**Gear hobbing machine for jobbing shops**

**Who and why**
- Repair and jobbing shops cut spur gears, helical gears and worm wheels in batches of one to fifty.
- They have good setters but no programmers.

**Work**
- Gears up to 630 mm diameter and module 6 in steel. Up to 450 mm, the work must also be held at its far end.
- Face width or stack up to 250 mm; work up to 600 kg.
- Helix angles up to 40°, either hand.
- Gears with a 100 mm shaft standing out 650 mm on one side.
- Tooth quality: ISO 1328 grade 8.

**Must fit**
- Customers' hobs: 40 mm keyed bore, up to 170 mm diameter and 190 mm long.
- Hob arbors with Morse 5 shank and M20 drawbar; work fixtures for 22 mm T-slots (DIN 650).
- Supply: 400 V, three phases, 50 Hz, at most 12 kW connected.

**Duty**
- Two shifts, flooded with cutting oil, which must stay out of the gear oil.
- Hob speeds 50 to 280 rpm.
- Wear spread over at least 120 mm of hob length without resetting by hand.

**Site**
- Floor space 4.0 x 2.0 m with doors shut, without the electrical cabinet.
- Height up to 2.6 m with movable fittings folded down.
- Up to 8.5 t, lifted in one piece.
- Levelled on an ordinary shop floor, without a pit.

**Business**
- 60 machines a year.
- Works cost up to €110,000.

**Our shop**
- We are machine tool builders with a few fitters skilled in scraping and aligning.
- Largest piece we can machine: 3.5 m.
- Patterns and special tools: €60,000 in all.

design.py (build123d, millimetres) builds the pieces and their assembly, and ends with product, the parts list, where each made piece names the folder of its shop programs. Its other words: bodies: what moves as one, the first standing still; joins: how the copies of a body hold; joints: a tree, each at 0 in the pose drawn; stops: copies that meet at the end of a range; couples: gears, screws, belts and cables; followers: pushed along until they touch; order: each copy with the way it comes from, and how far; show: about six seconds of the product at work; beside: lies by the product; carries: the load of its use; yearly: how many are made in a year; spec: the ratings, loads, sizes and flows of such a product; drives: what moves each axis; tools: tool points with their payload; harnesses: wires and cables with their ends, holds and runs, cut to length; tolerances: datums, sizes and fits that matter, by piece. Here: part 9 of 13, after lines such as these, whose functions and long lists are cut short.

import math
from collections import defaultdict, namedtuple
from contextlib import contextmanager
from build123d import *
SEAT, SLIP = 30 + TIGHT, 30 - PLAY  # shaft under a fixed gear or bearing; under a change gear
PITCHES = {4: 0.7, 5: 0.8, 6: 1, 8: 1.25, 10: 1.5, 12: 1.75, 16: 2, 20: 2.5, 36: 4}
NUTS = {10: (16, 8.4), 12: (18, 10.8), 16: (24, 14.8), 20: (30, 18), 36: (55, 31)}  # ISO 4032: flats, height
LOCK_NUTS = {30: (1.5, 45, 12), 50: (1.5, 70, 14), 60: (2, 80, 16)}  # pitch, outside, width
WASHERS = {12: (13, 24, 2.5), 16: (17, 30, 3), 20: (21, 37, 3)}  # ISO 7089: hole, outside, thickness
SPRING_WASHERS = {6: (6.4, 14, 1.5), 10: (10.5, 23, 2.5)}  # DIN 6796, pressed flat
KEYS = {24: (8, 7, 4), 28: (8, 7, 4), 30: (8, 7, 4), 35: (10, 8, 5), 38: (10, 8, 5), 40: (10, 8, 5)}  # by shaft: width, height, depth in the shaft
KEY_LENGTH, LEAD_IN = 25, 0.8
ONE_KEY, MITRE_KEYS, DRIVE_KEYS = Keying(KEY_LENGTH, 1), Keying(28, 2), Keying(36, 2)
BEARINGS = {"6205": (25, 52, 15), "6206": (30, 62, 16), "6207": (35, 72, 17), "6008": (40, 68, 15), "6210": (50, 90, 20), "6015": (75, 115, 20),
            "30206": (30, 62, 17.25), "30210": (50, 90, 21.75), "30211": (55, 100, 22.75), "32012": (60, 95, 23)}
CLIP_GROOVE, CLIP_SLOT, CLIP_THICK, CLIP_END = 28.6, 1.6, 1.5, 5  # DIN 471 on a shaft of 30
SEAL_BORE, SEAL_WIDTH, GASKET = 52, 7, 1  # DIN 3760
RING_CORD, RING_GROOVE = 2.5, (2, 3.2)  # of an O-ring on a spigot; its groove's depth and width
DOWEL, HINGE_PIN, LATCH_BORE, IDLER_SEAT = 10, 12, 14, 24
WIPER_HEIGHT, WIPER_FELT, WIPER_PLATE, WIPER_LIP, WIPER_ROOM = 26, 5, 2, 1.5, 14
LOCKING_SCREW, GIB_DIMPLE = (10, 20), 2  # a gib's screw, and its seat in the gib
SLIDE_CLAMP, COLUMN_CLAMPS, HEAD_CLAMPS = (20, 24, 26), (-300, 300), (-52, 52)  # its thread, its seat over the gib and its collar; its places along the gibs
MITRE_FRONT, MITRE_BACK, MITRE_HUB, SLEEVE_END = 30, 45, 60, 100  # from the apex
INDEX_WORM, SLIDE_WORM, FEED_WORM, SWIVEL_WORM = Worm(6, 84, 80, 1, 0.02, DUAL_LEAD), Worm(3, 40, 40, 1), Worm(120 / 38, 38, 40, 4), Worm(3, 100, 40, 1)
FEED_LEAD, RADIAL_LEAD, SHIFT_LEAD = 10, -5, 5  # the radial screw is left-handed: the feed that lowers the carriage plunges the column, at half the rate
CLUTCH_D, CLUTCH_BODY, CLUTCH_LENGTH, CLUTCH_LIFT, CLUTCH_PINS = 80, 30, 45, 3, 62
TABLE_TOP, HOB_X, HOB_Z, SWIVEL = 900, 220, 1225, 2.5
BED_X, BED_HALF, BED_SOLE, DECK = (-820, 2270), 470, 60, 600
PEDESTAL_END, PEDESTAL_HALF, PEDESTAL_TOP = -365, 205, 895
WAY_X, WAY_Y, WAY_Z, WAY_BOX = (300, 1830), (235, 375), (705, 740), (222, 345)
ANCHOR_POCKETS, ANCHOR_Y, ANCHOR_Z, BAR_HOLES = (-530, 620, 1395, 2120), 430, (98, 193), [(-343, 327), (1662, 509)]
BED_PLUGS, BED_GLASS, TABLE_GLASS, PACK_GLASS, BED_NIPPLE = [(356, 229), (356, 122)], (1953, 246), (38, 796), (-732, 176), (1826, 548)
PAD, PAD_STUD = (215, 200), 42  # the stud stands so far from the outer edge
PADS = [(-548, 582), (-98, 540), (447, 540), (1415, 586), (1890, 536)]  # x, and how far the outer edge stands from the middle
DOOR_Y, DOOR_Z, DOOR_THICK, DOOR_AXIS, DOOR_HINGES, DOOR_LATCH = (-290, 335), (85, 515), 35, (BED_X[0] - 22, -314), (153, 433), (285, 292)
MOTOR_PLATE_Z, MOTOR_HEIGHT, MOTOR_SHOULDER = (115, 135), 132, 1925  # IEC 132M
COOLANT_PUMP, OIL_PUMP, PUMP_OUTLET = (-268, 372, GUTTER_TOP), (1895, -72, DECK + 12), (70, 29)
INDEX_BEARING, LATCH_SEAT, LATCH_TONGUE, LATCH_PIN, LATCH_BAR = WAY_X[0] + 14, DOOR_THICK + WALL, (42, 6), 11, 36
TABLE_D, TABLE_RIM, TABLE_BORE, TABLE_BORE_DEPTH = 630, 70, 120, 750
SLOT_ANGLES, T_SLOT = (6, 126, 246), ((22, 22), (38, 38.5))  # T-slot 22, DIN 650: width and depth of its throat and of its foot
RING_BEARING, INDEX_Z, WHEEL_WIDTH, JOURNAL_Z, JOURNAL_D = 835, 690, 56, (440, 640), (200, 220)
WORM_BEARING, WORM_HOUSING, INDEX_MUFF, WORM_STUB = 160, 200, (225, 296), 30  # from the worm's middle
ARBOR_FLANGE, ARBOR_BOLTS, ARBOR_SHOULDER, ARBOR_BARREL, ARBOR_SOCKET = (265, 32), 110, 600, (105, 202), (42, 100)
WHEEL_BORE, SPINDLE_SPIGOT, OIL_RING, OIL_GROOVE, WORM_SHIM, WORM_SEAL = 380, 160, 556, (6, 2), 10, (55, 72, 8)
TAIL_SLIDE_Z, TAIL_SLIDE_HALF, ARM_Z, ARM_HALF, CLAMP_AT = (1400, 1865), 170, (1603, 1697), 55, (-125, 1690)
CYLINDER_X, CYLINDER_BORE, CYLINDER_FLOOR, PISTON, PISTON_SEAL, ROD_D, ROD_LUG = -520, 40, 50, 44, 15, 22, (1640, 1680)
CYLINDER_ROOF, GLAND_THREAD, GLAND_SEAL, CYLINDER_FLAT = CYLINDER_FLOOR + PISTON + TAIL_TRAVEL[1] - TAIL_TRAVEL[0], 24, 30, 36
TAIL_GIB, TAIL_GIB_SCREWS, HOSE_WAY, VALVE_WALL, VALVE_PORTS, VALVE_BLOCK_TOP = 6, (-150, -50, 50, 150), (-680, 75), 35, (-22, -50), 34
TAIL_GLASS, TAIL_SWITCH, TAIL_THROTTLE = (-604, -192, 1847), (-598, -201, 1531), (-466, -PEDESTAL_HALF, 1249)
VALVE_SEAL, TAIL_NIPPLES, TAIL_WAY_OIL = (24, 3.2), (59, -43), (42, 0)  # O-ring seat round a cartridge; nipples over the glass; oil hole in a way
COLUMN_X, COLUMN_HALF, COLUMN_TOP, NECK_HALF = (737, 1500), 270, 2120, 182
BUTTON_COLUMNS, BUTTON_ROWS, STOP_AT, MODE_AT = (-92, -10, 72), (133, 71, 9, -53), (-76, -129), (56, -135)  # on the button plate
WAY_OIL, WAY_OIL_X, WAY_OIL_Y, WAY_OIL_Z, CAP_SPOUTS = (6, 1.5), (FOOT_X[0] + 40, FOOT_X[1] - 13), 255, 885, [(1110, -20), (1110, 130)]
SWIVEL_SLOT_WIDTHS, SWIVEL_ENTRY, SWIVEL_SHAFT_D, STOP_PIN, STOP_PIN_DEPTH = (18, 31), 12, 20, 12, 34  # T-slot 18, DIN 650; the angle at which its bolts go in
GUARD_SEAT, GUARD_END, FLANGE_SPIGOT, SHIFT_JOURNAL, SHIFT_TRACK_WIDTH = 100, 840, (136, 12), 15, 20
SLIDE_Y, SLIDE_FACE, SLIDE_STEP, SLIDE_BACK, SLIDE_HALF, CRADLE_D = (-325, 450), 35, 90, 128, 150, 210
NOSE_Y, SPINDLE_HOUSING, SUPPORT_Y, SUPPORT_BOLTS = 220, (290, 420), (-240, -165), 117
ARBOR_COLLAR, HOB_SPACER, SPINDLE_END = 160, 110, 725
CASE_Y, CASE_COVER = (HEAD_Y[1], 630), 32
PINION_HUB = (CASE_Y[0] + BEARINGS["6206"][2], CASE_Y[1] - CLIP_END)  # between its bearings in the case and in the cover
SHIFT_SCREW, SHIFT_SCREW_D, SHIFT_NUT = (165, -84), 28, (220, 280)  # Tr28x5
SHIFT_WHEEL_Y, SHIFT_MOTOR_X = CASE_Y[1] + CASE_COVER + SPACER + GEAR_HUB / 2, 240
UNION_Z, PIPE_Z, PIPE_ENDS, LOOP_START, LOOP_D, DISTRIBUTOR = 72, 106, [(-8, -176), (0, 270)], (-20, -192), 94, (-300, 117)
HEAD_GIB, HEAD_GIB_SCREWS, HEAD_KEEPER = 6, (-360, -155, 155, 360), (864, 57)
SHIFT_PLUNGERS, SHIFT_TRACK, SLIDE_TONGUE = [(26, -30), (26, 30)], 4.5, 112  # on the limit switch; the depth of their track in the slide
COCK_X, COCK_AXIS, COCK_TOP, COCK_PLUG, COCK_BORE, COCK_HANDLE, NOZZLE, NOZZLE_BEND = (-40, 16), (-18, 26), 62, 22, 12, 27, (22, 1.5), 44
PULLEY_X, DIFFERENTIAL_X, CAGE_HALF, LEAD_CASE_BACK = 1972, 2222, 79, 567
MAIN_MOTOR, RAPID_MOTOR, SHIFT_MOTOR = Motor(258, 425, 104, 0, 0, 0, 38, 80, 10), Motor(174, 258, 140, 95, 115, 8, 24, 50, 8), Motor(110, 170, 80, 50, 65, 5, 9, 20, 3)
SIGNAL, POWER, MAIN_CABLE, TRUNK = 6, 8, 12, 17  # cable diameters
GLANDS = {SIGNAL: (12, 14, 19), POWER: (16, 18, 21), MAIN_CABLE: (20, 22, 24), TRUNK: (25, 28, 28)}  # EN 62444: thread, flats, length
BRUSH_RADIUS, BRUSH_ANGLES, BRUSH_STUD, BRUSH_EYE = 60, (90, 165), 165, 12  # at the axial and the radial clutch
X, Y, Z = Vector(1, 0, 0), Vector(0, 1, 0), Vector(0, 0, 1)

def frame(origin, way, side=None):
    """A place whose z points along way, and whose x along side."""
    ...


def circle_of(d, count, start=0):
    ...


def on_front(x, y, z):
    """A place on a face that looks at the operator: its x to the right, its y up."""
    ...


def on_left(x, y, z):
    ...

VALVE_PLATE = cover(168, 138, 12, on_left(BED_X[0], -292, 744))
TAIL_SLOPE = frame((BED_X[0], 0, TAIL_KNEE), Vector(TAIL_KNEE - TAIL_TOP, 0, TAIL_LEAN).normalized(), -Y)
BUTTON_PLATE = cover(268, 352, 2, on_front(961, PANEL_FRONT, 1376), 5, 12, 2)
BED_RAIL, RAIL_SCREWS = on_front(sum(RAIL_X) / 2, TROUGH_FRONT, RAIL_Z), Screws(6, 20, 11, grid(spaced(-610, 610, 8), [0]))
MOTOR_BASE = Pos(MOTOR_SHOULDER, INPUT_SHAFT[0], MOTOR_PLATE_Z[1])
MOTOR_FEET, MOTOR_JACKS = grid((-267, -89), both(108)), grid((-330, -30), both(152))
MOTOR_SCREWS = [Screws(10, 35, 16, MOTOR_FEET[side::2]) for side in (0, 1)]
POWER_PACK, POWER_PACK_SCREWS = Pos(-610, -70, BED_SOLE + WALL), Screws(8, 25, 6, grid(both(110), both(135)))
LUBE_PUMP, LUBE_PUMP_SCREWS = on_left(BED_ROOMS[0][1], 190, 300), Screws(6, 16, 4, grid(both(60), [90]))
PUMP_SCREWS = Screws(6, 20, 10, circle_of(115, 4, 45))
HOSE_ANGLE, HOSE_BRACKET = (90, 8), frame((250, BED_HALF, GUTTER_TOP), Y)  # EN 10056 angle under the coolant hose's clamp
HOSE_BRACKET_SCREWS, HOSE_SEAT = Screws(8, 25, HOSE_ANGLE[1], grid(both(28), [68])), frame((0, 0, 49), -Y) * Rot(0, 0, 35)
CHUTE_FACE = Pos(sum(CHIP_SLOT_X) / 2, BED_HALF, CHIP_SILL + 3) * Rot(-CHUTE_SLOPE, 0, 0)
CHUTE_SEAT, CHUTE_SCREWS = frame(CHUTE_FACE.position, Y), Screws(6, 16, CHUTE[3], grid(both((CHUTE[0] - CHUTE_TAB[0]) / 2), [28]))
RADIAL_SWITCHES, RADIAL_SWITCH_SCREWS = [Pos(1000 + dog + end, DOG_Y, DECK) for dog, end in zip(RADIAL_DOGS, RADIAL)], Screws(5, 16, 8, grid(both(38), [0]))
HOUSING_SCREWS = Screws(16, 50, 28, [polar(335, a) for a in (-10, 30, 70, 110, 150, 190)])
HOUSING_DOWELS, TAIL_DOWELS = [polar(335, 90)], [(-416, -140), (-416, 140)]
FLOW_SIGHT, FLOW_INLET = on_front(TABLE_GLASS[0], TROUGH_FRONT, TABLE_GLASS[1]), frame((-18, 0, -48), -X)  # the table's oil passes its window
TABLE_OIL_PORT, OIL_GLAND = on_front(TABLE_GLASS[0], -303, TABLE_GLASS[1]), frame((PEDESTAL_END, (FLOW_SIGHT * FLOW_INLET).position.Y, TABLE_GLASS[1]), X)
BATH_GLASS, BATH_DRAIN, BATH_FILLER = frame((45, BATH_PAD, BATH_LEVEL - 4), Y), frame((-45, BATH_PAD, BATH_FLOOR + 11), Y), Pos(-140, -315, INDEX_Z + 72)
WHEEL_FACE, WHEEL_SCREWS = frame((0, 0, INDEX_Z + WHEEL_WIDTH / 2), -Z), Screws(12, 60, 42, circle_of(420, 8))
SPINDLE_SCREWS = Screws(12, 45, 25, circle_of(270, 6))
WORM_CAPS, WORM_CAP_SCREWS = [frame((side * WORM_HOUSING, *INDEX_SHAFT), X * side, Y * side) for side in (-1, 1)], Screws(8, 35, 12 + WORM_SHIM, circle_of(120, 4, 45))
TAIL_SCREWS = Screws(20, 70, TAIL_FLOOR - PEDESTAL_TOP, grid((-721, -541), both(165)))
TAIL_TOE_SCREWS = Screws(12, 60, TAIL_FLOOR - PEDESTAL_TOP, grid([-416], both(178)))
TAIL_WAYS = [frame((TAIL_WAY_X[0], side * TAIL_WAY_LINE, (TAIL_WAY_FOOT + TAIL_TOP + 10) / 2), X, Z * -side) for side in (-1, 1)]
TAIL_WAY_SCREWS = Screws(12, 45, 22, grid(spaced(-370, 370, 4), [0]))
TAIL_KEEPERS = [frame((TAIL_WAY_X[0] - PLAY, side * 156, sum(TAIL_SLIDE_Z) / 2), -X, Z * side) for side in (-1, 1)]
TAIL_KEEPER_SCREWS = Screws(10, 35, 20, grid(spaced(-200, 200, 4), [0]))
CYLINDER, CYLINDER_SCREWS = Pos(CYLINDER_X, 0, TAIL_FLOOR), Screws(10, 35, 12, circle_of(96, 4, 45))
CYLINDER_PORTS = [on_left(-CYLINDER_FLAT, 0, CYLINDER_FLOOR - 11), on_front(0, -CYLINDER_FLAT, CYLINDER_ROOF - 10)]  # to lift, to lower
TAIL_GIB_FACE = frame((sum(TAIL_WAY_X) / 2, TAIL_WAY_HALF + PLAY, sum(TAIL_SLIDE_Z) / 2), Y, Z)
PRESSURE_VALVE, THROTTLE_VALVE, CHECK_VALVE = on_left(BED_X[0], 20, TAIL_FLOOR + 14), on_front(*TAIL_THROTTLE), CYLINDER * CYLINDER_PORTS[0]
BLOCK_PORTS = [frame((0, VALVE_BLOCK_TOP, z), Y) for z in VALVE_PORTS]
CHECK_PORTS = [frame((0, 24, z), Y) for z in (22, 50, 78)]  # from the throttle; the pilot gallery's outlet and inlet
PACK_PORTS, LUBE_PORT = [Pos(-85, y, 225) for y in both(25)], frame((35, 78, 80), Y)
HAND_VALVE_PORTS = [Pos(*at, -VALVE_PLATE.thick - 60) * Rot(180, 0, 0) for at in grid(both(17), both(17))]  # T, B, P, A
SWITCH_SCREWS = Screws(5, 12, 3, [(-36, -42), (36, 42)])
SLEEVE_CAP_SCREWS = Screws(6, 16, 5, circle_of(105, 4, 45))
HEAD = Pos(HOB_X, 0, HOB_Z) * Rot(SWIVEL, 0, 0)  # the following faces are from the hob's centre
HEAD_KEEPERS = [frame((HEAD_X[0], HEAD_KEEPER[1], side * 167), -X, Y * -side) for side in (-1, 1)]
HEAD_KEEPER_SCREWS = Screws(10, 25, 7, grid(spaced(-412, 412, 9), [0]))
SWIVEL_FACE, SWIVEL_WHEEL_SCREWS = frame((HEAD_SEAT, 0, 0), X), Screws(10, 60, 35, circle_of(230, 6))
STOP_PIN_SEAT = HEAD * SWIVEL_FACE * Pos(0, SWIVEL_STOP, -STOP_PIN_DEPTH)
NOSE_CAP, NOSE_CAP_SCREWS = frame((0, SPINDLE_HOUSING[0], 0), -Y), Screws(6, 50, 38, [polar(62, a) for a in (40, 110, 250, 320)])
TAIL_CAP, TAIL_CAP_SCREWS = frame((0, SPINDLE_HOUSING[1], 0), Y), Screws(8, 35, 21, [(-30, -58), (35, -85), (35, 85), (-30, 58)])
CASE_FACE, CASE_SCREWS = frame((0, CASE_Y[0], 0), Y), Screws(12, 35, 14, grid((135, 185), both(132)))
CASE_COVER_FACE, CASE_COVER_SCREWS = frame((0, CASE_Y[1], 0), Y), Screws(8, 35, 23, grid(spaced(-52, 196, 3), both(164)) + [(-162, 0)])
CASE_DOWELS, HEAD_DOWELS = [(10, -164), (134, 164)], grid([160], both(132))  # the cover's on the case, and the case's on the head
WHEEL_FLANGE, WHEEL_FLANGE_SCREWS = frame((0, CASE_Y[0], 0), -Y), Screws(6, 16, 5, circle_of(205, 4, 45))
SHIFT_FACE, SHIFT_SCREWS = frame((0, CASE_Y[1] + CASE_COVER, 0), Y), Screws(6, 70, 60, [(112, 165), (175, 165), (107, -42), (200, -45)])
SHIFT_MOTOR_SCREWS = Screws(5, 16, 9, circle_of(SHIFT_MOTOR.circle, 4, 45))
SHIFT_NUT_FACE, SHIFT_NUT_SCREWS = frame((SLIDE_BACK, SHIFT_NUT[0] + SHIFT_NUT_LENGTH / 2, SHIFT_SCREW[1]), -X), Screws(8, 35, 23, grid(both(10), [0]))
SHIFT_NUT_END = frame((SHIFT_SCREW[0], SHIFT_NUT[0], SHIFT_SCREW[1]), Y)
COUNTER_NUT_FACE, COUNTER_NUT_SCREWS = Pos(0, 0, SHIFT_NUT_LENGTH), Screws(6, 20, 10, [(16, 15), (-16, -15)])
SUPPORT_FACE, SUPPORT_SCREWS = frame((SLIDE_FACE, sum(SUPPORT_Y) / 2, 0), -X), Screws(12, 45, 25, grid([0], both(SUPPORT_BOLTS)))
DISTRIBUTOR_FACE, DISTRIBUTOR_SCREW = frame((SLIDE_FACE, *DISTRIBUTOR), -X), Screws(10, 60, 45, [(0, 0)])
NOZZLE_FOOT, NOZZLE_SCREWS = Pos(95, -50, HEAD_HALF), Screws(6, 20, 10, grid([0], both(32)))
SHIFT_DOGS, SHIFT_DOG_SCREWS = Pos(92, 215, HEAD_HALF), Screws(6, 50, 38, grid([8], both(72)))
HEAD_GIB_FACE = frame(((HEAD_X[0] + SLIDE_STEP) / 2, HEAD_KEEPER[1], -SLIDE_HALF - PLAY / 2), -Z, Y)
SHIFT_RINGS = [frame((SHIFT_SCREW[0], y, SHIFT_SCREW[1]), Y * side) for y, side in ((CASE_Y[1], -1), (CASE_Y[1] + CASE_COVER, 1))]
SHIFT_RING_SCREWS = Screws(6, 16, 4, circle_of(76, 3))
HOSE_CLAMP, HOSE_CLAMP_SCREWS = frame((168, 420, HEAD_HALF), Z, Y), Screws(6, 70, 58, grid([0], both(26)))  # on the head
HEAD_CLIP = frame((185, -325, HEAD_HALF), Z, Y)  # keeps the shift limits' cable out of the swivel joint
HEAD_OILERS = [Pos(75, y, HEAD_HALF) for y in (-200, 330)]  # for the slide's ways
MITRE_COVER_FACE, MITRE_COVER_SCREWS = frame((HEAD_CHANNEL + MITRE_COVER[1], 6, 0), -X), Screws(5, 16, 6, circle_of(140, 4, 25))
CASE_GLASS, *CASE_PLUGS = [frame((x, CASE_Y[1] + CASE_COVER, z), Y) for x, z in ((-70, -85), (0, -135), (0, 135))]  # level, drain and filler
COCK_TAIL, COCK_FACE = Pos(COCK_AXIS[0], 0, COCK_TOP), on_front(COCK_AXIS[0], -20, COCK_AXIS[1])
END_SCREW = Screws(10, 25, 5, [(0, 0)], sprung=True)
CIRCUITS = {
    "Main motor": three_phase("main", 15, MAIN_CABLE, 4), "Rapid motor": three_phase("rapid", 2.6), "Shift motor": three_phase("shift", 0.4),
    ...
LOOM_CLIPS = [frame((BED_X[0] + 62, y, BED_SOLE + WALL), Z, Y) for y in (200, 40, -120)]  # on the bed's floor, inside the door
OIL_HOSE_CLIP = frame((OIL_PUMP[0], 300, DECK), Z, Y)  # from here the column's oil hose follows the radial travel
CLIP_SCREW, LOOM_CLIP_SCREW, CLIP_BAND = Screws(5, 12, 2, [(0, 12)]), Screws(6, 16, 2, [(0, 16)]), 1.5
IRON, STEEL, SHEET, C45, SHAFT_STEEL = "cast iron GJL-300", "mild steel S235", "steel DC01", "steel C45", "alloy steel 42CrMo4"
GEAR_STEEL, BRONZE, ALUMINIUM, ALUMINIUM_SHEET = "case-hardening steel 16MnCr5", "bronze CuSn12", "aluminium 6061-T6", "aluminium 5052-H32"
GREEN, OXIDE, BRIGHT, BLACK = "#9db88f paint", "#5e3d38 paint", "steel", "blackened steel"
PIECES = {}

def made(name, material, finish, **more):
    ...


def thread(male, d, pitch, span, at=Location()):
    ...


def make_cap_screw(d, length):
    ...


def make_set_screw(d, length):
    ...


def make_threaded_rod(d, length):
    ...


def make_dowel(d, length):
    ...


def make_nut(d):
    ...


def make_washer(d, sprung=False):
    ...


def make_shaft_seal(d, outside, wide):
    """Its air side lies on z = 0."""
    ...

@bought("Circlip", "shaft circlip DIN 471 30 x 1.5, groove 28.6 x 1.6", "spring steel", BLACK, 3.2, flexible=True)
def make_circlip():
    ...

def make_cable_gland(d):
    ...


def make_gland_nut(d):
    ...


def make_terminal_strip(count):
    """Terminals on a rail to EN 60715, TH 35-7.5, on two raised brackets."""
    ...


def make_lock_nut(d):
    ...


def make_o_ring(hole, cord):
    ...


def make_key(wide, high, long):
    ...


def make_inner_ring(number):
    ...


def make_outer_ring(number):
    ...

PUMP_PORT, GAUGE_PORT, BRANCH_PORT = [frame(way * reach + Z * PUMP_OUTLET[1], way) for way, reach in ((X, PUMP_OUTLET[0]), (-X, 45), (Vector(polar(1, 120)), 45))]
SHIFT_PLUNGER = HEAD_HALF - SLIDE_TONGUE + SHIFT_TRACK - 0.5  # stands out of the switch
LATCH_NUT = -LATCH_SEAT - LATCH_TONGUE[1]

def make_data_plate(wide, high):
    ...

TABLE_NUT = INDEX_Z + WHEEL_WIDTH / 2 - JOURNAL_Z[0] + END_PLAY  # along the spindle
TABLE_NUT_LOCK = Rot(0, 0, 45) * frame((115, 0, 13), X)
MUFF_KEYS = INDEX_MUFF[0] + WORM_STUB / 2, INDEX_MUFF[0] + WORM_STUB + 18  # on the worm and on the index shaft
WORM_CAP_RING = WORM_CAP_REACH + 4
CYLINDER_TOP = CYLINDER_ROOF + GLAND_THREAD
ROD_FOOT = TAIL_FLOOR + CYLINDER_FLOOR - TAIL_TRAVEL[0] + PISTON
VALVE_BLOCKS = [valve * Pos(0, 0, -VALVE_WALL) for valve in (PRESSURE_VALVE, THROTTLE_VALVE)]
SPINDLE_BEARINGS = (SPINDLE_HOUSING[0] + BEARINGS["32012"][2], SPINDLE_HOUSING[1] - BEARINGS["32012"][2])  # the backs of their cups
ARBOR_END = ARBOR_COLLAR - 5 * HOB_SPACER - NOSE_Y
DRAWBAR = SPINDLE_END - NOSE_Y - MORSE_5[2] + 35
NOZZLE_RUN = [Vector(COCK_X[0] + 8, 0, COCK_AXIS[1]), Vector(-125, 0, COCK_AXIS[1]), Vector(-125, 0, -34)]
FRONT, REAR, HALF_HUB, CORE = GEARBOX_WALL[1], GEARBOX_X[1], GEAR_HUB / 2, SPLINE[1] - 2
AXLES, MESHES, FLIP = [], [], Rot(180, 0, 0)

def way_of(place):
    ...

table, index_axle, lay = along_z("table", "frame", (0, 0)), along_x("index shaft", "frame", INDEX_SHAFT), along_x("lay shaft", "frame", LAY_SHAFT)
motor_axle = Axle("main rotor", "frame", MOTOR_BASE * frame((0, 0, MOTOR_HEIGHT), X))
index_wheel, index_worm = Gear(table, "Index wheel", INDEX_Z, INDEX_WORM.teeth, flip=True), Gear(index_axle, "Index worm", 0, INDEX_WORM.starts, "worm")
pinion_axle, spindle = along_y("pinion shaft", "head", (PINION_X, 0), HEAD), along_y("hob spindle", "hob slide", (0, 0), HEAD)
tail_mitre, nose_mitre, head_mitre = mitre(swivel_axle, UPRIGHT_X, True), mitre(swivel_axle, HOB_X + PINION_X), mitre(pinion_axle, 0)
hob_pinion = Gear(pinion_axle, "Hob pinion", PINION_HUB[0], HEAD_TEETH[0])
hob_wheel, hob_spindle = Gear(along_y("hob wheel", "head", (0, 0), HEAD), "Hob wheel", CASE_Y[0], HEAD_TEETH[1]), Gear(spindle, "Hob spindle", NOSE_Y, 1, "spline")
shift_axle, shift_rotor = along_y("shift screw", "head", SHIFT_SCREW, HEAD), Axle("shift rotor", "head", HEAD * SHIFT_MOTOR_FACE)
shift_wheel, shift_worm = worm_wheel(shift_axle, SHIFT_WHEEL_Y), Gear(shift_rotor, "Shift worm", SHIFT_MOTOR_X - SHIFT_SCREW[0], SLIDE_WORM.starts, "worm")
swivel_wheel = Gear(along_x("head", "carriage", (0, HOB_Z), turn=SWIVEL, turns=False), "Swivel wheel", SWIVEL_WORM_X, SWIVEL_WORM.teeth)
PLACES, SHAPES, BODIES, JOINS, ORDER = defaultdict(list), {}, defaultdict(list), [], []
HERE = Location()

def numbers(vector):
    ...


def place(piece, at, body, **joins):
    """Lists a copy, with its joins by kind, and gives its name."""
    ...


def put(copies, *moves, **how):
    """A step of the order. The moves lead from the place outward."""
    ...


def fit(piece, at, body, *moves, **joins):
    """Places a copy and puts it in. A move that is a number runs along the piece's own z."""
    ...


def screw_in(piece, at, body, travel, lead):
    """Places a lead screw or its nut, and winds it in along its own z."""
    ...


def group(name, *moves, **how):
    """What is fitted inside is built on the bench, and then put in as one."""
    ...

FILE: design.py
def stock(name, sold_as, make, *sizes, **more):
    """Enters one size of a family of bought parts in the parts list."""
    PIECES[name], SHAPES[name] = {"bought": sold_as, **more}, (make, sizes)
    return name


def spring_washer(d, seat, body, *moves):
    """Puts it in, and gives the seat of the head above it."""
    fit(stock(f"Spring washer M{d}", f"conical spring washer DIN 6796, size {d}", make_washer, d, True, material="spring steel", finish=BLACK), seat, body, *moves)
    return seat * Pos(0, 0, SPRING_WASHERS[d][2])


def screws(pattern, body, *faces, then=(), lift=0):
    size = f"M{pattern.d}x{pattern.length}"
    piece = stock(f"Cap screw {size}", f"ISO4762 {size}", make_cap_screw, pattern.d, pattern.length, finish=BLACK)
    for face in faces:
        moves = way_of(face) * (pattern.length + (lift or pattern.d + 4)), *then
        seats = [spring_washer(pattern.d, seat, body, *moves) if pattern.sprung else seat for seat in pattern.seats([face], pattern.grip)]
        put([place(piece, seat, body) for seat in seats], *moves)


def set_screws(d, length, body, seats, travel):
    piece = stock(f"Set screw M{d}x{length}", f"ISO4026 M{d}x{length}", make_set_screw, d, length, finish=BLACK)
    put([place(piece, seat, body) for seat in seats], way_of(seats[0]) * travel)


def locking_screws(body, points):
    """Self-locking set screws, each with its point at a place."""
    d, length = LOCKING_SCREW
    sold_as = f"self-locking set screw M{d} x {length}, flat point, polyamide patch to DIN 267-28"
    piece = stock(f"Set screw M{d}x{length}", sold_as, make_set_screw, d, length, material=C45, finish=BLACK, threads=[thread(True, d, PITCHES[d], (0, -length))])
    put([place(piece, point * Pos(0, 0, length), body) for point in points], way_of(points[0]) * (length + 28))


def gib_screws(body, back, places):
    """In the dimples in a gib's back."""
    locking_screws(body, [back * Pos(along, 0, -GIB_DIMPLE) for along in places])


def slide_clamps(body, back, places):
    for piece in ("Clamp springs", "Slide clamp"):
        put([place(piece, back * Pos(along, 0), body) for along in places], way_of(back) * 40)


def studs(d, length, body, tops):
    piece = stock(f"Stud M{d}x{length}", f"ROD M{d}x{length}", make_threaded_rod, d, length, finish=BLACK)
    put([place(piece, top, body) for top in tops], way_of(tops[0]) * length)


def nuts(d, body, seats, travel, *then, washers=False):
    if washers:
        piece = stock(f"Washer M{d}", f"ISO7089 M{d}", make_washer, d)
        put([place(piece, seat, body) for seat in seats], way_of(seats[0]) * travel, *then)
        seats = [seat * Pos(0, 0, WASHERS[d][2]) for seat in seats]
    piece = stock(f"Nut M{d}", f"ISO4032 M{d}", make_nut, d)
    put([place(piece, seat, body) for seat in seats], way_of(seats[0]) * travel, *then)


def dowels(d, length, body, seats, into, *moves):
    piece = stock(f"Dowel {d}x{length}", f"ISO2338 {d}x{length}", make_dowel, d, length)
    copies = [place(piece, seat, body, press=into) for seat in seats]
    put(copies, *moves)
    return copies


def locate(body, face, points, into, *then):
    """Dowels through a bolted piece, 20 deep into what lies under the face."""
    dowels(DOWEL, 50, body, [face * Pos(*at, -20) for at in points], into, way_of(face) * 75, *then)


def hub_screw(axle, z, shaft_d):
    """A set screw M8 through a hub onto its shaft, a quarter turn from the key."""
    set_screws(8, 10, axle.body, [axle.at(z) * frame((0, shaft_d / 2 + 10, 0), Y)], 22)


def lip_seal(d, at, body, into, *moves, outside=SEAL_BORE, wide=SEAL_WIDTH):
    name = f"rotary shaft seal {d} x {outside} x {wide}, type A, nbr"
    fit(stock(f"Shaft seal {d}x{outside}", name, make_shaft_seal, d, outside, wide, material="rubber", finish="black rubber"), at, body, *moves, press=into)


def o_ring(name, d, at, body, on, *moves):
    """In its groove on a spigot that goes into a bore of this size."""
    hole = d - 2 * RING_GROOVE[0]
    fit(stock(name, f"ORING {hole}x{RING_CORD}", make_o_ring, hole, RING_CORD), at, body, *moves, snap=on)


def circlip(axle, z, on_shaft, *then, flip=False):
    fit("Circlip", axle.at(z, flip), axle.body, CLIP_END + 1, *then, snap=on_shaft)


def unions(faces, *then, hoses=0):
    """Unions for steel tube; the first few are the ends of hoses."""
    copies = [place("Hose union" if k < hoses else "Tube union", face, "frame") for k, face in enumerate(faces)]
    put(copies, way_of(faces[0]) * 15, *then)
    return copies


def oil_unions(body, faces, *then):
    copies = [place("Pipe union", face, body) for face in faces]
    put(copies, way_of(faces[0]) * 12, *then)
    return copies


def oil_plug(face, body):
    fit("Drain plug", face, body, 90)


def wipers(slide, body, pattern, faces):
    for face in faces:
        fit(f"{slide} wiper", face, body, 30)
        bolted(f"{slide} wiper plate", face * Pos(0, 0, WIPER_FELT), pattern, body, 30, face=face)


def limit_switch(box, plunger, at, pattern, body, tips, travel, **how):
    """A switch with its plungers; tips gives the body and the place of each."""
    put([place(box, at, body)] + [place(plunger, at * tip, own) for own, tip in tips], way_of(at) * travel)
    screws(pattern, body, at, **how)


def gland(d, at, body, *then, sheet=0):
    """A cable gland. In a sheet it has a nut behind."""
    size = GLANDS[d][0]
    brass = {"material": "brass", "finish": "nickel"}
    fit(stock(f"Cable gland M{size}", f"brass cable gland M{size}x1.5, for {d} mm", make_cable_gland, d, threads=[thread(True, size, 1.5, (0, -8))], **brass), at, body, 15, *then)
    if sheet:
        nut = stock(f"Gland nut M{size}", f"brass lock nut for cable glands M{size}x1.5", make_gland_nut, d, threads=[thread(False, size, 1.5, (0, 3))], **brass)
        fit(nut, at * Pos(0, 0, -sheet) * FLIP, body, 15)


def glands(body, *groups, sheet=0, then=()):
    for seats in groups:
        for circuit, seat in seats.items():
            gland(CIRCUITS[circuit].d, seat, body, *then, sheet=sheet)


def rail(strip, body):
    name = f"terminal strip, {strip.count} screw terminals 4 mm2 with earth terminals, on rail TH 35 with brackets"
    piece = stock(f"Terminal strip {strip.count}", name, make_terminal_strip, strip.count, material="PA6", finish="grey plastic", grams=12 * strip.count + 60)
    bolted(piece, strip.at, strip.screws, body, 180, face=strip.face, lift=160)


def latch_spindle(at, body, *moves):
    with group(body, *moves):
        spindle = fit("Latch spindle", at, body)
        fit("Latch tongue", at * Pos(0, 0, LATCH_NUT), body, -25)
        nuts(10, body, [at * Pos(0, 0, LATCH_NUT) * FLIP], 15)
    return spindle


def latch_knob(at, body, spindle):
    with group(f"{body} knob", way_of(at) * 50):
        handle = fit("Latch knob", at, body)
        dowels(12, 50, body, [at * frame((0, -25, LATCH_BAR), Y)], handle, at.y_axis.direction * 45)
    dowels(4, 20, body, [at * frame((0, -10, LATCH_PIN), Y)], spindle, at.y_axis.direction * 23, at.x_axis.direction * 10, way_of(at) * 60)


def lock_nut(d, at, body, *moves):
    pitch, outside, wide = LOCK_NUTS[d]
    name = f"precision lock nut M{d} x {pitch}, {outside} x {wide}, radial screws"
    fit(stock(f"Lock nut M{d}", name, make_lock_nut, d, material=C45, finish=BLACK, threads=[thread(False, d, pitch, (0, wide))]), at, body, *moves)


def key(axle, z, d=30, keying=ONE_KEY):
    (wide, high, deep), (long, count) = KEYS[d], keying
    name = f"Key {wide}x{high}" + f"x{long}" * (long != KEY_LENGTH)
    piece = stock(name, f"parallel key DIN6885 A {wide} x {high} x {long}, steel C45", make_key, wide, high, long, material=C45, finish=BRIGHT)
    for k in range(count):
        fit(piece, axle.at(z) * Rot(0, 0, 180 * k) * frame((d / 2 - deep, 0, 0), X, Z), axle.body, high + 1)


def bearing(number, axle, z, on_shaft, in_housing, *moves, flip=False):
    hole, outside, wide = BEARINGS[number]
    name = f"BEARING {number}" if len(number) == 4 else f"taper roller bearing {number}, {hole} x {outside} x {wide}"
    more = {} if len(number) == 4 else {"material": "bearing steel 100Cr6", "finish": BRIGHT}
    inner, outer = stock(f"Inner ring {number}", name, make_inner_ring, number, **more), stock(f"Outer ring {number}", name, make_outer_ring, number, **more)
    put([place(inner, axle.at(z, flip), axle.body, press=on_shaft), place(outer, axle.at(z, flip), axle.on, press=in_housing)], *moves)


def mount(gear, *moves, **joins):
    gear.copy = fit(gear.piece, gear.axle.at(gear.z, gear.flip), gear.axle.body, *moves, **joins)
    return gear.copy


def screwed_in(worm, size):
    """How a worm winds itself through its wheel."""
    return {"lead": round(math.pi * size.module * size.starts, 4), "at": numbers(worm.centre)}


def keyed_mitre(gear, on_shaft, keying=ONE_KEY):
    key(gear.axle, gear.z + (-MITRE_BACK if gear.flip else MITRE_BACK), keying=keying)
    mount(gear, -40, press=on_shaft)
    mitre_clip(gear, on_shaft)


def mitre_clip(gear, on_shaft, *then):
    circlip(gear.axle, gear.z + (-MITRE_FRONT if gear.flip else MITRE_FRONT), on_shaft, *then, flip=not gear.flip)


def end_washer(axle, z, flip=False):
    fit("End washer", axle.at(z, flip), axle.body, 60)
    screws(END_SCREW, axle.body, axle.at(z, flip))


def bushed(gear, start=0):
    fit("Gear bush", gear.axle.at(gear.z + start), gear.axle.body, 35, press=mount(gear))


def idler(gear, into, *moves):
    with group(gear.axle.body, *moves):
        bushed(gear)
        fit("Idler stud", gear.axle.at(gear.z), gear.axle.on, 65, press=into)


def sleeve_unit(gear, into, *then):
    axle, copy = gear.axle, f"{gear.piece}-{len(PLACES[gear.piece]) + 1}"
    with group(axle.body, axle.way * 76, *then):
        mount(gear)
        for z in (MITRE_HUB, MITRE_HUB + 20):
            bearing("6210", axle, gear.z + z, copy, into, axle.way * 45)
    face = axle.place * Pos(0, 0, gear.z + SLEEVE_END)
    fit("Sleeve cap", face, axle.on, 15, *then)
    screws(SLEEVE_CAP_SCREWS, axle.on, face, then=then)


def clutch(axle, loose, z, on_shaft, travel, flip=False):
    """A tooth clutch from z on. It is in if its loose gear turns with the axle."""
    lift = CLUTCH_BODY + (0 if loose is axle else CLUTCH_LIFT)
    armature = loose.body if loose is axle else f"{loose.body} armature"
    key(axle, z + (-HALF_HUB if flip else HALF_HUB))
    parts = place("Clutch body", axle.at(z, flip), axle.body, press=on_shaft), place("Clutch armature", loose.at(z, flip) * Pos(0, 0, lift), armature)
    put(list(parts), way_of(axle.at(z, flip)) * travel)


def clutch_pins(gear, z, flip=False):
    seats = [gear.axle.at(z, flip) * Pos(*at, CLUTCH_LENGTH - 9) for at in circle_of(CLUTCH_PINS, 3, 60)]
    dowels(6, 30, gear.axle.body, seats, gear.copy, way_of(seats[0]) * -35)


def brush(foot, seat, body):
    """A brush holder between two nuts on a stud."""
    studs(10, BRUSH_STUD, body, [foot * Pos(0, 0, BRUSH_STUD - 17)])
    nuts(10, body, [seat * Pos(0, 0, -BRUSH_EYE / 2 - NUTS[10][1])], 220)
    fit("Stud brush", seat, body, 220)
    nuts(10, body, [seat * Pos(0, 0, BRUSH_EYE / 2)], 220)


def lid(piece, plate, body="frame"):
    copy = fit(piece, plate.at, body, 60)
    screws(plate.screws, body, plate.at)
    return copy


def bolted(piece, at, pattern, body, *moves, face=None, **how):
    copy = fit(piece, at, body, *moves)
    screws(pattern, body, face or at, **how)
    return copy


def data_plate(name, wide, high, finish, at, body, on):
    made(name, ALUMINIUM_SHEET, finish)
    SHAPES[name] = (make_data_plate, (wide, high))
    fit(name, at, body, 20, glue=on)


def unit(fixed, moving, at, bodies, *moves):
    """The two parts of a bought unit."""
    put([place(fixed, at, bodies[0]), place(moving, at, bodies[1])], *moves)


# ---------------------------------------------------------------- Order of assembly
BED, COLUMN, CARRIAGE, SWIVEL_HEAD, GEARBOX = "Bed-1", "Column-1", "Carriage-1", "Swivel head-1", "Gearbox housing-1"
LATCH, HAND_VALVE = on_left(BED_X[0] - DOOR_THICK, *DOOR_LATCH), VALVE_PLATE.at * Pos(0, 0, VALVE_PLATE.thick)
COCK = HEAD * NOZZLE_FOOT
CAP_OIL_PORTS = [frame((*at, COLUMN_TOP), -Z) for at in CAP_SPOUTS]
STOP_BUTTON = BUTTON_PLATE.at * Pos(*STOP_AT, BUTTON_PLATE.thick)
RADIAL_LIMITS, AXIAL_LIMITS, SHIFT_LIMITS = ("inner limit", "outer limit"), ("lower limit", "upper limit"), ("far limit", "near limit")


def fit_bed():
    fit("Bed", HERE, "frame")
    near = [Pos(x, PAD_STUD - edge) for x, edge in PADS]
    far = [Pos(x, ANCHOR_Y) * Rot(0, 0, 180) for x in ANCHOR_POCKETS]
    put([place("Levelling pad", pad, "frame", rests=BED) for pad in near + far], Z * -20)
    for pads, seat in ((near, 2 * BED_SOLE), (far, ANCHOR_Z[0])):
        studs(16, 140, "frame", [pad * FLIP for pad in pads])
        nuts(16, "frame", [pad * Pos(0, 0, seat) for pad in pads], 145 - seat, Y * math.copysign(80, pads[0].position.Y))
    bolted("Lubrication pump", LUBE_PUMP, LUBE_PUMP_SCREWS, "frame", 450, then=[X * -450])
    bolted("Hydraulic power pack", POWER_PACK, POWER_PACK_SCREWS, "frame", 25, X * -400, then=[Z * 20, X * -400])
    unions([POWER_PACK * face for face in PACK_PORTS], X * -200, hoses=2)
    fit("Pipe union", LUBE_PUMP * LUBE_PORT, "frame", 15, X * -400)
    for at in LOOM_CLIPS:
        bolted("Loom clip", at, LOOM_CLIP_SCREW, "frame", 40, X * -150, then=[X * -150], lift=30)
    jacks = [MOTOR_BASE * Pos(*at) for at in MOTOR_JACKS]
    studs(16, 100, "frame", [jack * Pos(0, 0, BED_SOLE + 100 - MOTOR_PLATE_Z[1]) for jack in jacks])
    nuts(16, "frame", [jack * Pos(0, 0, MOTOR_PLATE_Z[0] - MOTOR_PLATE_Z[1] - NUTS[16][1]) for jack in jacks], 70, X * 750)
    with group("main motor", Z * 50, X * 800):
        fit("Motor plate", MOTOR_BASE, "frame")
        unit("Main motor", "Main motor shaft", motor_axle.at(), ("frame", motor_axle.body), Z * 30)
        for side, pattern in zip((-Y, Y), MOTOR_SCREWS):
            screws(pattern, "frame", MOTOR_BASE, lift=2, then=[side * 80])
        fit("Motor pulley", motor_axle.at(PULLEY_X - MOTOR_SHOULDER), motor_axle.body, 90, press="Main motor shaft-1")
        hub_screw(motor_axle, PULLEY_X - MOTOR_SHOULDER - 36, MAIN_MOTOR.shaft)
    nuts(16, "frame", jacks, 40, X * 750, washers=True)
    for pump, at in (("Coolant pump", COOLANT_PUMP), ("Oil pump", OIL_PUMP)):
        bolted(pump, Pos(at), PUMP_SCREWS, "frame", 800)
    fit("Hose tail", Pos(COOLANT_PUMP) * PUMP_PORT, "frame", 20, Z * 300)
    bolted("Hose bracket", HOSE_BRACKET, HOSE_BRACKET_SCREWS, "frame", 60)
    bolted("Hose clamp", HOSE_BRACKET * HOSE_SEAT, HOSE_CLAMP_SCREWS, "frame", 80)
    fit("Tube elbow", Pos(OIL_PUMP) * PUMP_PORT, "frame", 20, Z * 300)
    fit("Pressure switch", Pos(OIL_PUMP) * GAUGE_PORT, "frame", 20, Z * 300)
    unions([Pos(OIL_PUMP) * BRANCH_PORT], way_of(BRANCH_PORT) * 70, Z * 300, hoses=1)
    bolted("Loom clip", OIL_HOSE_CLIP, LOOM_CLIP_SCREW, "frame", 300, lift=300)
    bolted("Chip chute", CHUTE_FACE, CHUTE_SCREWS, "frame", Y * 180, face=CHUTE_SEAT)
    for face, body in zip(RADIAL_SWITCHES, RADIAL_LIMITS):
        unit("Radial switch", "Radial switch plunger", face, ("frame", body), Y * -26, Z * 300)
        screws(RADIAL_SWITCH_SCREWS, "frame", face, then=[Y * -26, Z * 300])
    bearing("6008", index_axle, INDEX_BEARING, "Index shaft-1", BED, X * -45, Z * 250)
    lip_seal(40, index_axle.place * Pos(0, 0, WAY_X[0]), "frame", BED, X * -20, Z * 250, outside=BEARINGS["6008"][1], wide=10)
    with group("hand valve", X * -120):
        fit("Valve plate", VALVE_PLATE.at, "frame")
        unit("Hand valve", "Hand valve spindle", HAND_VALVE, ("frame", "valve knob"), X * 60)
        fit("Valve nut", HAND_VALVE, "frame", 40)
        fit("Hand valve knob", HAND_VALVE, "valve knob", 40)
        set_screws(6, 8, "valve knob", [HAND_VALVE * frame((14, 0, 12), X)], 34)
        unions([HAND_VALVE * face for face in HAND_VALVE_PORTS], hoses=4)
    screws(VALVE_PLATE.screws, "frame", VALVE_PLATE.at)
    put([place("Screw plug", on_front(x, -BED_HALF, z), "frame") for x, z in BED_PLUGS], Y * -30)
    fit("Flow sight glass", FLOW_SIGHT, "frame", 110)
    for piece, (x, z) in (("Sight glass", BED_GLASS), ("Small sight glass", PACK_GLASS), ("Oil nipple", BED_NIPPLE)):
        fit(piece, on_front(x, -BED_HALF, z), "frame", 30)
    bolted("Dog rail", BED_RAIL, RAIL_SCREWS, "frame", 60)
    data_plate("Valve label", 106, 32, "#2a2a30 paint", on_left(BED_X[0], -122, 792), "frame", BED)
    spindle = latch_spindle(LATCH, "door latch", Y * -25, X * -120)
    fit("Bed door", HERE, "bed door", X * -100)
    latch_knob(LATCH, "door latch", spindle)
    dowels(HINGE_PIN, 50, "frame", [Pos(*DOOR_AXIS, z - 22) for z in DOOR_HINGES], BED, Z * 65, X * -60)


def fit_table():
    housing = "Table housing-1"
    with group("table", Z * 800):
        fit("Table housing", HERE, "frame")
        fit("Journal bush", Pos(0, 0, JOURNAL_Z[0]), "frame", 420, press=housing)
        with group("table top", Z * 720):
            fit("Table", Pos(0, 0, TABLE_TOP), "table")
            bolted("Table spindle", WHEEL_FACE, SPINDLE_SCREWS, "table", 40)
            mount(index_wheel, 600)
            screws(WHEEL_SCREWS, "table", WHEEL_FACE)
        fit("Table nut", WHEEL_FACE * Pos(0, 0, TABLE_NUT), "table", 300)
        locking_screws("table", [WHEEL_FACE * Pos(0, 0, TABLE_NUT) * TABLE_NUT_LOCK * Pos(0, 0, -40)])
        fit("Pipe union", TABLE_OIL_PORT, "frame", 20)
        fit("Small sight glass", BATH_GLASS, "frame", 80)
        for face in (BATH_DRAIN, BATH_FILLER):
            oil_plug(face, "frame")
        index_worm.copy = place(index_worm.piece, index_axle.at(), index_axle.body)
        put([index_worm.copy], X * 450, **screwed_in(index_worm, INDEX_WORM))
        for side, cap, face in zip((-1, 1), ("Worm end cap", "Worm seal cap"), WORM_CAPS):
            bearing("30211", index_axle, side * (WORM_BEARING + BEARINGS["30211"][2]), index_worm.copy, housing, X * side * 120, flip=side > 0)
            with group(cap.lower(), way_of(face) * 100):
                cap_copy = fit(cap, face, "frame")
                o_ring("Worm cap seal", BEARINGS["30211"][1], face * Pos(0, 0, WORM_CAP_RING), "frame", cap_copy, -20)
            fit("Worm shim", face, "frame", Z * 88, Vector(0, -90, 60))
            screws(WORM_CAP_SCREWS, "frame", face)
        lip_seal(WORM_SEAL[0], face * Pos(0, 0, WORM_CAP_SCREWS.grip) * FLIP, "frame", cap_copy, -70, outside=WORM_SEAL[1], wide=WORM_SEAL[2])
        key(index_axle, MUFF_KEYS[0])
        fit("Index coupling", index_axle.at(INDEX_MUFF[0]), index_axle.body, 60, press=index_worm.copy)
        hub_screw(index_axle, MUFF_KEYS[0], SEAT)
    screws(HOUSING_SCREWS, "frame", Pos(0, 0, DECK))
    locate("frame", Pos(0, 0, DECK), HOUSING_DOWELS, BED)
    gland(SIGNAL, OIL_GLAND, "frame", Z * 200)
    slots = [Pos(0, 0, TABLE_TOP) * Rot(0, 0, angle) * Pos(ARBOR_BOLTS + 2, 0) for angle in SLOT_ANGLES[:2]]
    for slot in slots:
        fit("T-bolt", slot * Pos(0, 0, -22), "table", slot.x_axis.direction * (TABLE_D / 2 - ARBOR_BOLTS + 20), Z * 100)
    with group("work arbor", Z * 100):
        arbor_foot = fit("Arbor foot", Pos(0, 0, TABLE_TOP), "table")
        fit("Work arbor", Pos(0, 0, TABLE_TOP), "table", 110, press=arbor_foot)
    nuts(16, "table", [slot * Pos(0, 0, ARBOR_FLANGE[1]) for slot in slots], 40, washers=True)
    fit("Work collar", Pos(0, 0, TABLE_TOP + ARBOR_SHOULDER), "table", 170)
    nuts(36, "table", [Pos(0, 0, TABLE_TOP + ARBOR_SHOULDER + 42)], 130)


def fit_tailstock_hydraulics():
    slide, out = "tailstock", Z * 1100
    for valve, at, body, aside in zip(("Pressure valve", "Throttle valve"), (PRESSURE_VALVE, THROTTLE_VALVE), VALVE_BLOCKS, ([Z * 8, X * 120], [Vector(-80, 4, 0), Y * 60])):
        with group(f"{valve.lower()} block", *aside, out):
            block_copy = fit("Valve block", body, "frame")
            fit(stock("Valve seal", "ORING 20x2.5", make_o_ring, 20, 2.5), body * Pos(0, 0, -VALVE_SEAL[1] / 2), "frame", 10, snap=block_copy)
            unions([body * face for face in BLOCK_PORTS[::1 if at is PRESSURE_VALVE else -1]], hoses=1)
        fit(valve, at, "frame", 90)
    with group("tailstock cylinder", Z * 500, X * -40, Z * 600):
        fit("Cylinder barrel", CYLINDER, "frame")
        with group("piston", Z * 400):
            piston = Pos(CYLINDER_X, 0, ROD_FOOT - PISTON)
            copy = fit("Piston", piston, slide)
            fit(stock("Piston seal", f"ORING {CYLINDER_BORE - 5}x3", make_o_ring, CYLINDER_BORE - 5, 3), piston * Pos(0, 0, PISTON_SEAL), slide, -40, snap=copy)
            fit("Piston rod", piston * Pos(0, 0, PISTON), slide, 40)
        fit("Sealing ring", CYLINDER * Pos(0, 0, CYLINDER_TOP), "frame", 400)
        with group("cylinder gland", Z * 400):
            gland = CYLINDER * Pos(0, 0, CYLINDER_ROOF)
            copy = fit("Cylinder gland", gland, "frame")
            fit(stock("Rod seal", f"ORING {ROD_D}x3", make_o_ring, ROD_D, 3), gland * Pos(0, 0, GLAND_SEAL), "frame", -40, snap=copy)
        fit("Check valve", CHECK_VALVE, "frame", 20)
        pilot = unions([CHECK_VALVE * face for face in CHECK_PORTS])
        elbow = fit("Tube elbow", CYLINDER * CYLINDER_PORTS[1], "frame", 20)
    screws(CYLINDER_SCREWS, "frame", CYLINDER, then=[out])
    for pipe, union, aside in (("Pressure pipe", pilot[2], X * 40), ("Cylinder pipe", elbow, X * -40), ("Throttle pipe", pilot[0], Vector(-50, 25, 0))):
        fit(pipe, HERE, "frame", Z * 480, aside, Z * 620, crimp=union)


def fit_tailstock():
    column, slide, foot = "Tailstock column-1", "tailstock", Pos(0, 0, PEDESTAL_TOP)
    studs(20, 100, "frame", TAIL_SCREWS.seats([foot], 68))
    with group("tailstock", Z * 800):
        fit("Tailstock column", HERE, "frame")
        for face in TAIL_WAYS:
            bolted("Tailstock way", face, TAIL_WAY_SCREWS, "frame", 40)
        fit_tailstock_hydraulics()
        with group("tailstock slide", Z * 640):
            fit("Tailstock slide", HERE, slide)
            fit("Steady bush", Pos(0, 0, ARM_Z[0]), "steady bush", -100)
            clamp = on_front(CLAMP_AT[0], -ARM_HALF - 10, CLAMP_AT[1]) * Rot(0, 0, -6)
            fit("Clamp screw", clamp, "clamp lever", 130)
            lever = clamp * frame((0, -23, 22), -Y)
            fit("Clamp lever", lever, "clamp lever", 20)
            fit("Ball knob", lever * Pos(0, 0, 138), "clamp lever", 20)
        nuts(16, slide, [Pos(CYLINDER_X, 0, ROD_LUG[1])], 340, washers=True)
        fit("Tailstock gib", TAIL_GIB_FACE, slide, Z * 640)
        gib_screws(slide, TAIL_GIB_FACE * Pos(0, 0, TAIL_GIB), TAIL_GIB_SCREWS)
        for face in TAIL_KEEPERS:
            outward = face.y_axis.direction * 90
            bolted("Tailstock keeper", face, TAIL_KEEPER_SCREWS, slide, outward, then=[outward], lift=1)
        x, y, z = TAIL_GLASS
        fit("Small sight glass", on_front(x, y, z), "frame", 40)
        put([place("Oil nipple", on_front(x, y - 1, z + up), "frame") for up in TAIL_NIPPLES], Y * -40)
        unit("Tailstock switch", "Tailstock switch knob", on_front(*TAIL_SWITCH), ("frame", "tailstock switch"), Y * -30)
        screws(SWITCH_SCREWS, "frame", on_front(*TAIL_SWITCH))
        data_plate("Machine sign", 308, 220, "#dcdcea paint", TAIL_SLOPE * Pos(0, 546), "frame", column)
    screws(TAIL_TOE_SCREWS, "frame", foot)
    locate("frame", foot, TAIL_DOWELS, BED)
    for side in (-1, 1):
        nuts(20, "frame", [seat for seat in TAIL_SCREWS.seats([foot], TAIL_SCREWS.grip) if seat.position.Y * side > 0], 30, Y * side * 80, washers=True)


def fit_hob_slide(along):
    slide, body = fit("Hob slide", HEAD, "hob slide"), "hob slide"
    fit("Shift nut", HEAD * SHIFT_NUT_END, body, X * 20)
    screws(SHIFT_NUT_SCREWS, body, HEAD * SHIFT_NUT_FACE, then=[X * -80])
    bolted("Shift counter nut", HEAD * SHIFT_NUT_END, COUNTER_NUT_SCREWS, body, X * 70, face=HEAD * SHIFT_NUT_END * COUNTER_NUT_FACE, then=[X * 70], lift=15)
    with group("hob spindle", along * -1100):
        mount(hob_spindle)
        bearing("32012", spindle, SPINDLE_BEARINGS[0], hob_spindle.copy, slide, along * 450, flip=True)
    bearing("32012", spindle, SPINDLE_BEARINGS[1], hob_spindle.copy, slide, along * 330)
    lock_nut(60, spindle.at(SPINDLE_HOUSING[1]), spindle.body, 320)
    tail_cap = bolted("Tail cap", HEAD * TAIL_CAP, TAIL_CAP_SCREWS, body, 320)
    lip_seal(WORM_SEAL[0], HEAD * frame((0, SLIDE_Y[1], 0), -Y), body, tail_cap, -300, outside=WORM_SEAL[1], wide=WORM_SEAL[2])
    nose_cap = bolted("Nose cap", HEAD * NOSE_CAP, NOSE_CAP_SCREWS, body, 650)
    lip_seal(75, HEAD * NOSE_CAP * Pos(0, 0, 46) * FLIP, body, nose_cap, -600, outside=95, wide=10)
    fit("Hob arbor", spindle.at(NOSE_Y), spindle.body, -680)
    fit("Drawbar", spindle.at(SPINDLE_END), spindle.body, DRAWBAR + 10)
    for count in range(1, 6):
        fit("Hob spacer", spindle.at(ARBOR_COLLAR - count * HOB_SPACER), spindle.body, -600)
    fit("Arbor nut", spindle.at(NOSE_Y + ARBOR_END, True), spindle.body, 35)
    with group("arbor support", along * -280):
        support = fit("Arbor support", HEAD, body)
        fit("Support bush", HEAD * frame((0, SUPPORT_Y[0], 0), Y), body, -90, press=support)
    screws(SUPPORT_SCREWS, body, HEAD * SUPPORT_FACE)
    ends = [fit("Pipe union", HEAD * Pos(*at, UNION_Z), body, 20) for at in (*PIPE_ENDS, LOOP_START)]
    fit("Oil pipe", HEAD, body, 60, crimp=ends[0])
    with group("oil loop", way_of(HEAD) * 100):
        fit("Oil distributor", HEAD * DISTRIBUTOR_FACE, body)
        fit("Oil loop", HEAD, body, along * 20, crimp=ends[2])
    screws(DISTRIBUTOR_SCREW, body, HEAD * DISTRIBUTOR_FACE)

def fit_head():
    along, up = HEAD.y_axis.direction, way_of(HEAD)
    fit("Swivel head", HEAD, "head")
    put([place("Ball oiler", HEAD * at, "head", press=SWIVEL_HEAD) for at in HEAD_OILERS], up * 110)
    mount(swivel_wheel, 30)
    screws(SWIVEL_WHEEL_SCREWS, "head", HEAD * SWIVEL_FACE)
    dowels(STOP_PIN, 50, "head", [STOP_PIN_SEAT], SWIVEL_HEAD, X * 80)
    mount(head_mitre, X * -200, press="Pinion shaft-1")
    with group("pinion shaft", along * 540):
        pinion_shaft = fit("Pinion shaft", pinion_axle.at(), pinion_axle.body)
        bearing("6206", pinion_axle, MITRE_HUB, pinion_shaft, SWIVEL_HEAD, along * -100)
        key(pinion_axle, MITRE_BACK, keying=MITRE_KEYS)
    lip_seal(38, pinion_axle.place * Pos(0, 0, CASE_Y[0] - 2 - SEAL_WIDTH), "head", SWIVEL_HEAD, 120, outside=BEARINGS["6206"][1])
    bolted("Mitre cover", HEAD * MITRE_COVER_FACE, MITRE_COVER_SCREWS, "head", 100, lift=90)
    with group("hob slide", X * -160):
        fit_hob_slide(along)
    fit("Head gib", HEAD * HEAD_GIB_FACE, "head", X * -160)
    gib_screws("head", HEAD * HEAD_GIB_FACE * Pos(0, 0, HEAD_GIB), HEAD_GIB_SCREWS)
    slide_clamps("head", HEAD * HEAD_GIB_FACE * Pos(0, 0, HEAD_GIB), HEAD_CLAMPS)
    for face in HEAD_KEEPERS:
        bolted("Head keeper", HEAD * face, HEAD_KEEPER_SCREWS, "head", (HEAD * face).y_axis.direction * 60)
    with group("hob gear case", along * 250):
        case = fit("Hob gear case", HEAD, "head")
        lip_seal(SHIFT_SCREW_D, shift_axle.place * Pos(0, 0, CASE_Y[0] + 2), "head", case, -30, outside=40)
        flange = bolted("Wheel flange", HEAD * WHEEL_FLANGE, WHEEL_FLANGE_SCREWS, "head", 20)
        lip_seal(75, HEAD * WHEEL_FLANGE * Pos(0, 0, 20) * FLIP, "head", flange, 120, outside=95, wide=10)
    with group("hob wheel", along * 250):
        mount(hob_wheel)
        bearing("6015", hob_wheel.axle, CASE_Y[0] + FLANGE_SPIGOT[1] - 20, hob_wheel.copy, flange, along * -40)
        bearing("6015", hob_wheel.axle, CASE_Y[1], hob_wheel.copy, "Hob gear cover-1", along * 30)
    screws(CASE_SCREWS, "head", HEAD * CASE_FACE, then=[along * 200])  # the wheel has centred the case on the spindle; the dowels keep it so
    locate("head", HEAD * CASE_FACE, HEAD_DOWELS, SWIVEL_HEAD, along * 200)
    bearing("6206", pinion_axle, CASE_Y[0], pinion_shaft, case, along * 200)
    key(pinion_axle, sum(PINION_HUB) / 2, keying=DRIVE_KEYS)
    mount(hob_pinion, 100, press=pinion_shaft)
    circlip(pinion_axle, PINION_HUB[1], pinion_shaft, along * 30)
    bearing("6205", pinion_axle, CASE_Y[1], pinion_shaft, "Hob gear cover-1", along * 40)
    screw = screw_in("Shift screw", shift_axle.at(), shift_axle.body, 500, SHIFT_LEAD)
    with group("hob gear cover", along * 140):
        cover_copy = fit("Hob gear cover", HEAD, "head")
        bolted("Bearing ring", HEAD * SHIFT_RINGS[0], SHIFT_RING_SCREWS, "head", 20)
    screws(CASE_COVER_SCREWS, "head", HEAD * CASE_COVER_FACE)
    locate("head", HEAD * CASE_COVER_FACE, CASE_DOWELS, case)
    for y in (CASE_Y[1], CASE_Y[1] + 16):
        bearing("6206", shift_axle, y, screw, cover_copy, along * 100)
    bolted("Bearing ring", HEAD * SHIFT_RINGS[1], SHIFT_RING_SCREWS, "head", 80)
    fit("Hub spacer", shift_axle.at(CASE_Y[1] + CASE_COVER), shift_axle.body, 60)
    key(shift_axle, SHIFT_WHEEL_Y)
    mount(shift_wheel, 60, press=screw)
    end_washer(shift_axle, SHIFT_WHEEL_Y + HALF_HUB)
    with group("shift drive", up * 8, along * 100):
        fit("Shift housing", HEAD, "head")
        with group("shift motor", X * 160):
            put([place("Shift motor", shift_rotor.place, "head"), place("Shift motor shaft", shift_rotor.at(), shift_rotor.body)])
            mount(shift_worm, 30, press="Shift motor shaft-1")
        screws(SHIFT_MOTOR_SCREWS, "head", shift_rotor.place)
    screws(SHIFT_SCREWS, "head", HEAD * SHIFT_FACE)
    fit("Spindle guard", HEAD * SHIFT_FACE, "head", 110, press=cover_copy)
    fit("Screw plug", HEAD * frame((0, GUARD_END, 0), Y), "head", 30)
    fit("Small sight glass", HEAD * CASE_GLASS, "head", 30)
    for face in CASE_PLUGS:
        oil_plug(HEAD * face, "head")
    tips = zip(SHIFT_LIMITS, [Pos(*at, -SHIFT_PLUNGER) * FLIP for at in SHIFT_PLUNGERS])
    limit_switch("Shift limit switch", "Shift switch plunger", HEAD * SHIFT_DOGS, SHIFT_DOG_SCREWS, "head", tips, 100)
    cock = bolted("Coolant cock", COCK, NOZZLE_SCREWS, "head", 100)
    with group("cock plug", along * -70):
        plug = fit("Cock plug", COCK * COCK_FACE, "coolant cock")
        dowels(DOWEL, 50, "coolant cock", [COCK * COCK_FACE * frame((0, -25, COCK_HANDLE), Y)], plug, up * 45)
    nuts(12, "coolant cock", [COCK * COCK_FACE * Pos(0, 0, -40.1) * FLIP], 20, washers=True)
    with group("nozzle", X * -130):
        nozzle = fit("Coolant nozzle", COCK, "head", solder=cock)
        fit("Nozzle fan", COCK * Pos(NOZZLE_RUN[-1]), "head", -15, solder=nozzle)
    fit("Hose tail", COCK * COCK_TAIL, "head", 20)
    bolted("Hose clamp", HEAD * HOSE_CLAMP, HOSE_CLAMP_SCREWS, "head", 80)
    bolted("Cable clip", HEAD * HEAD_CLIP, CLIP_SCREW, "head", 30)
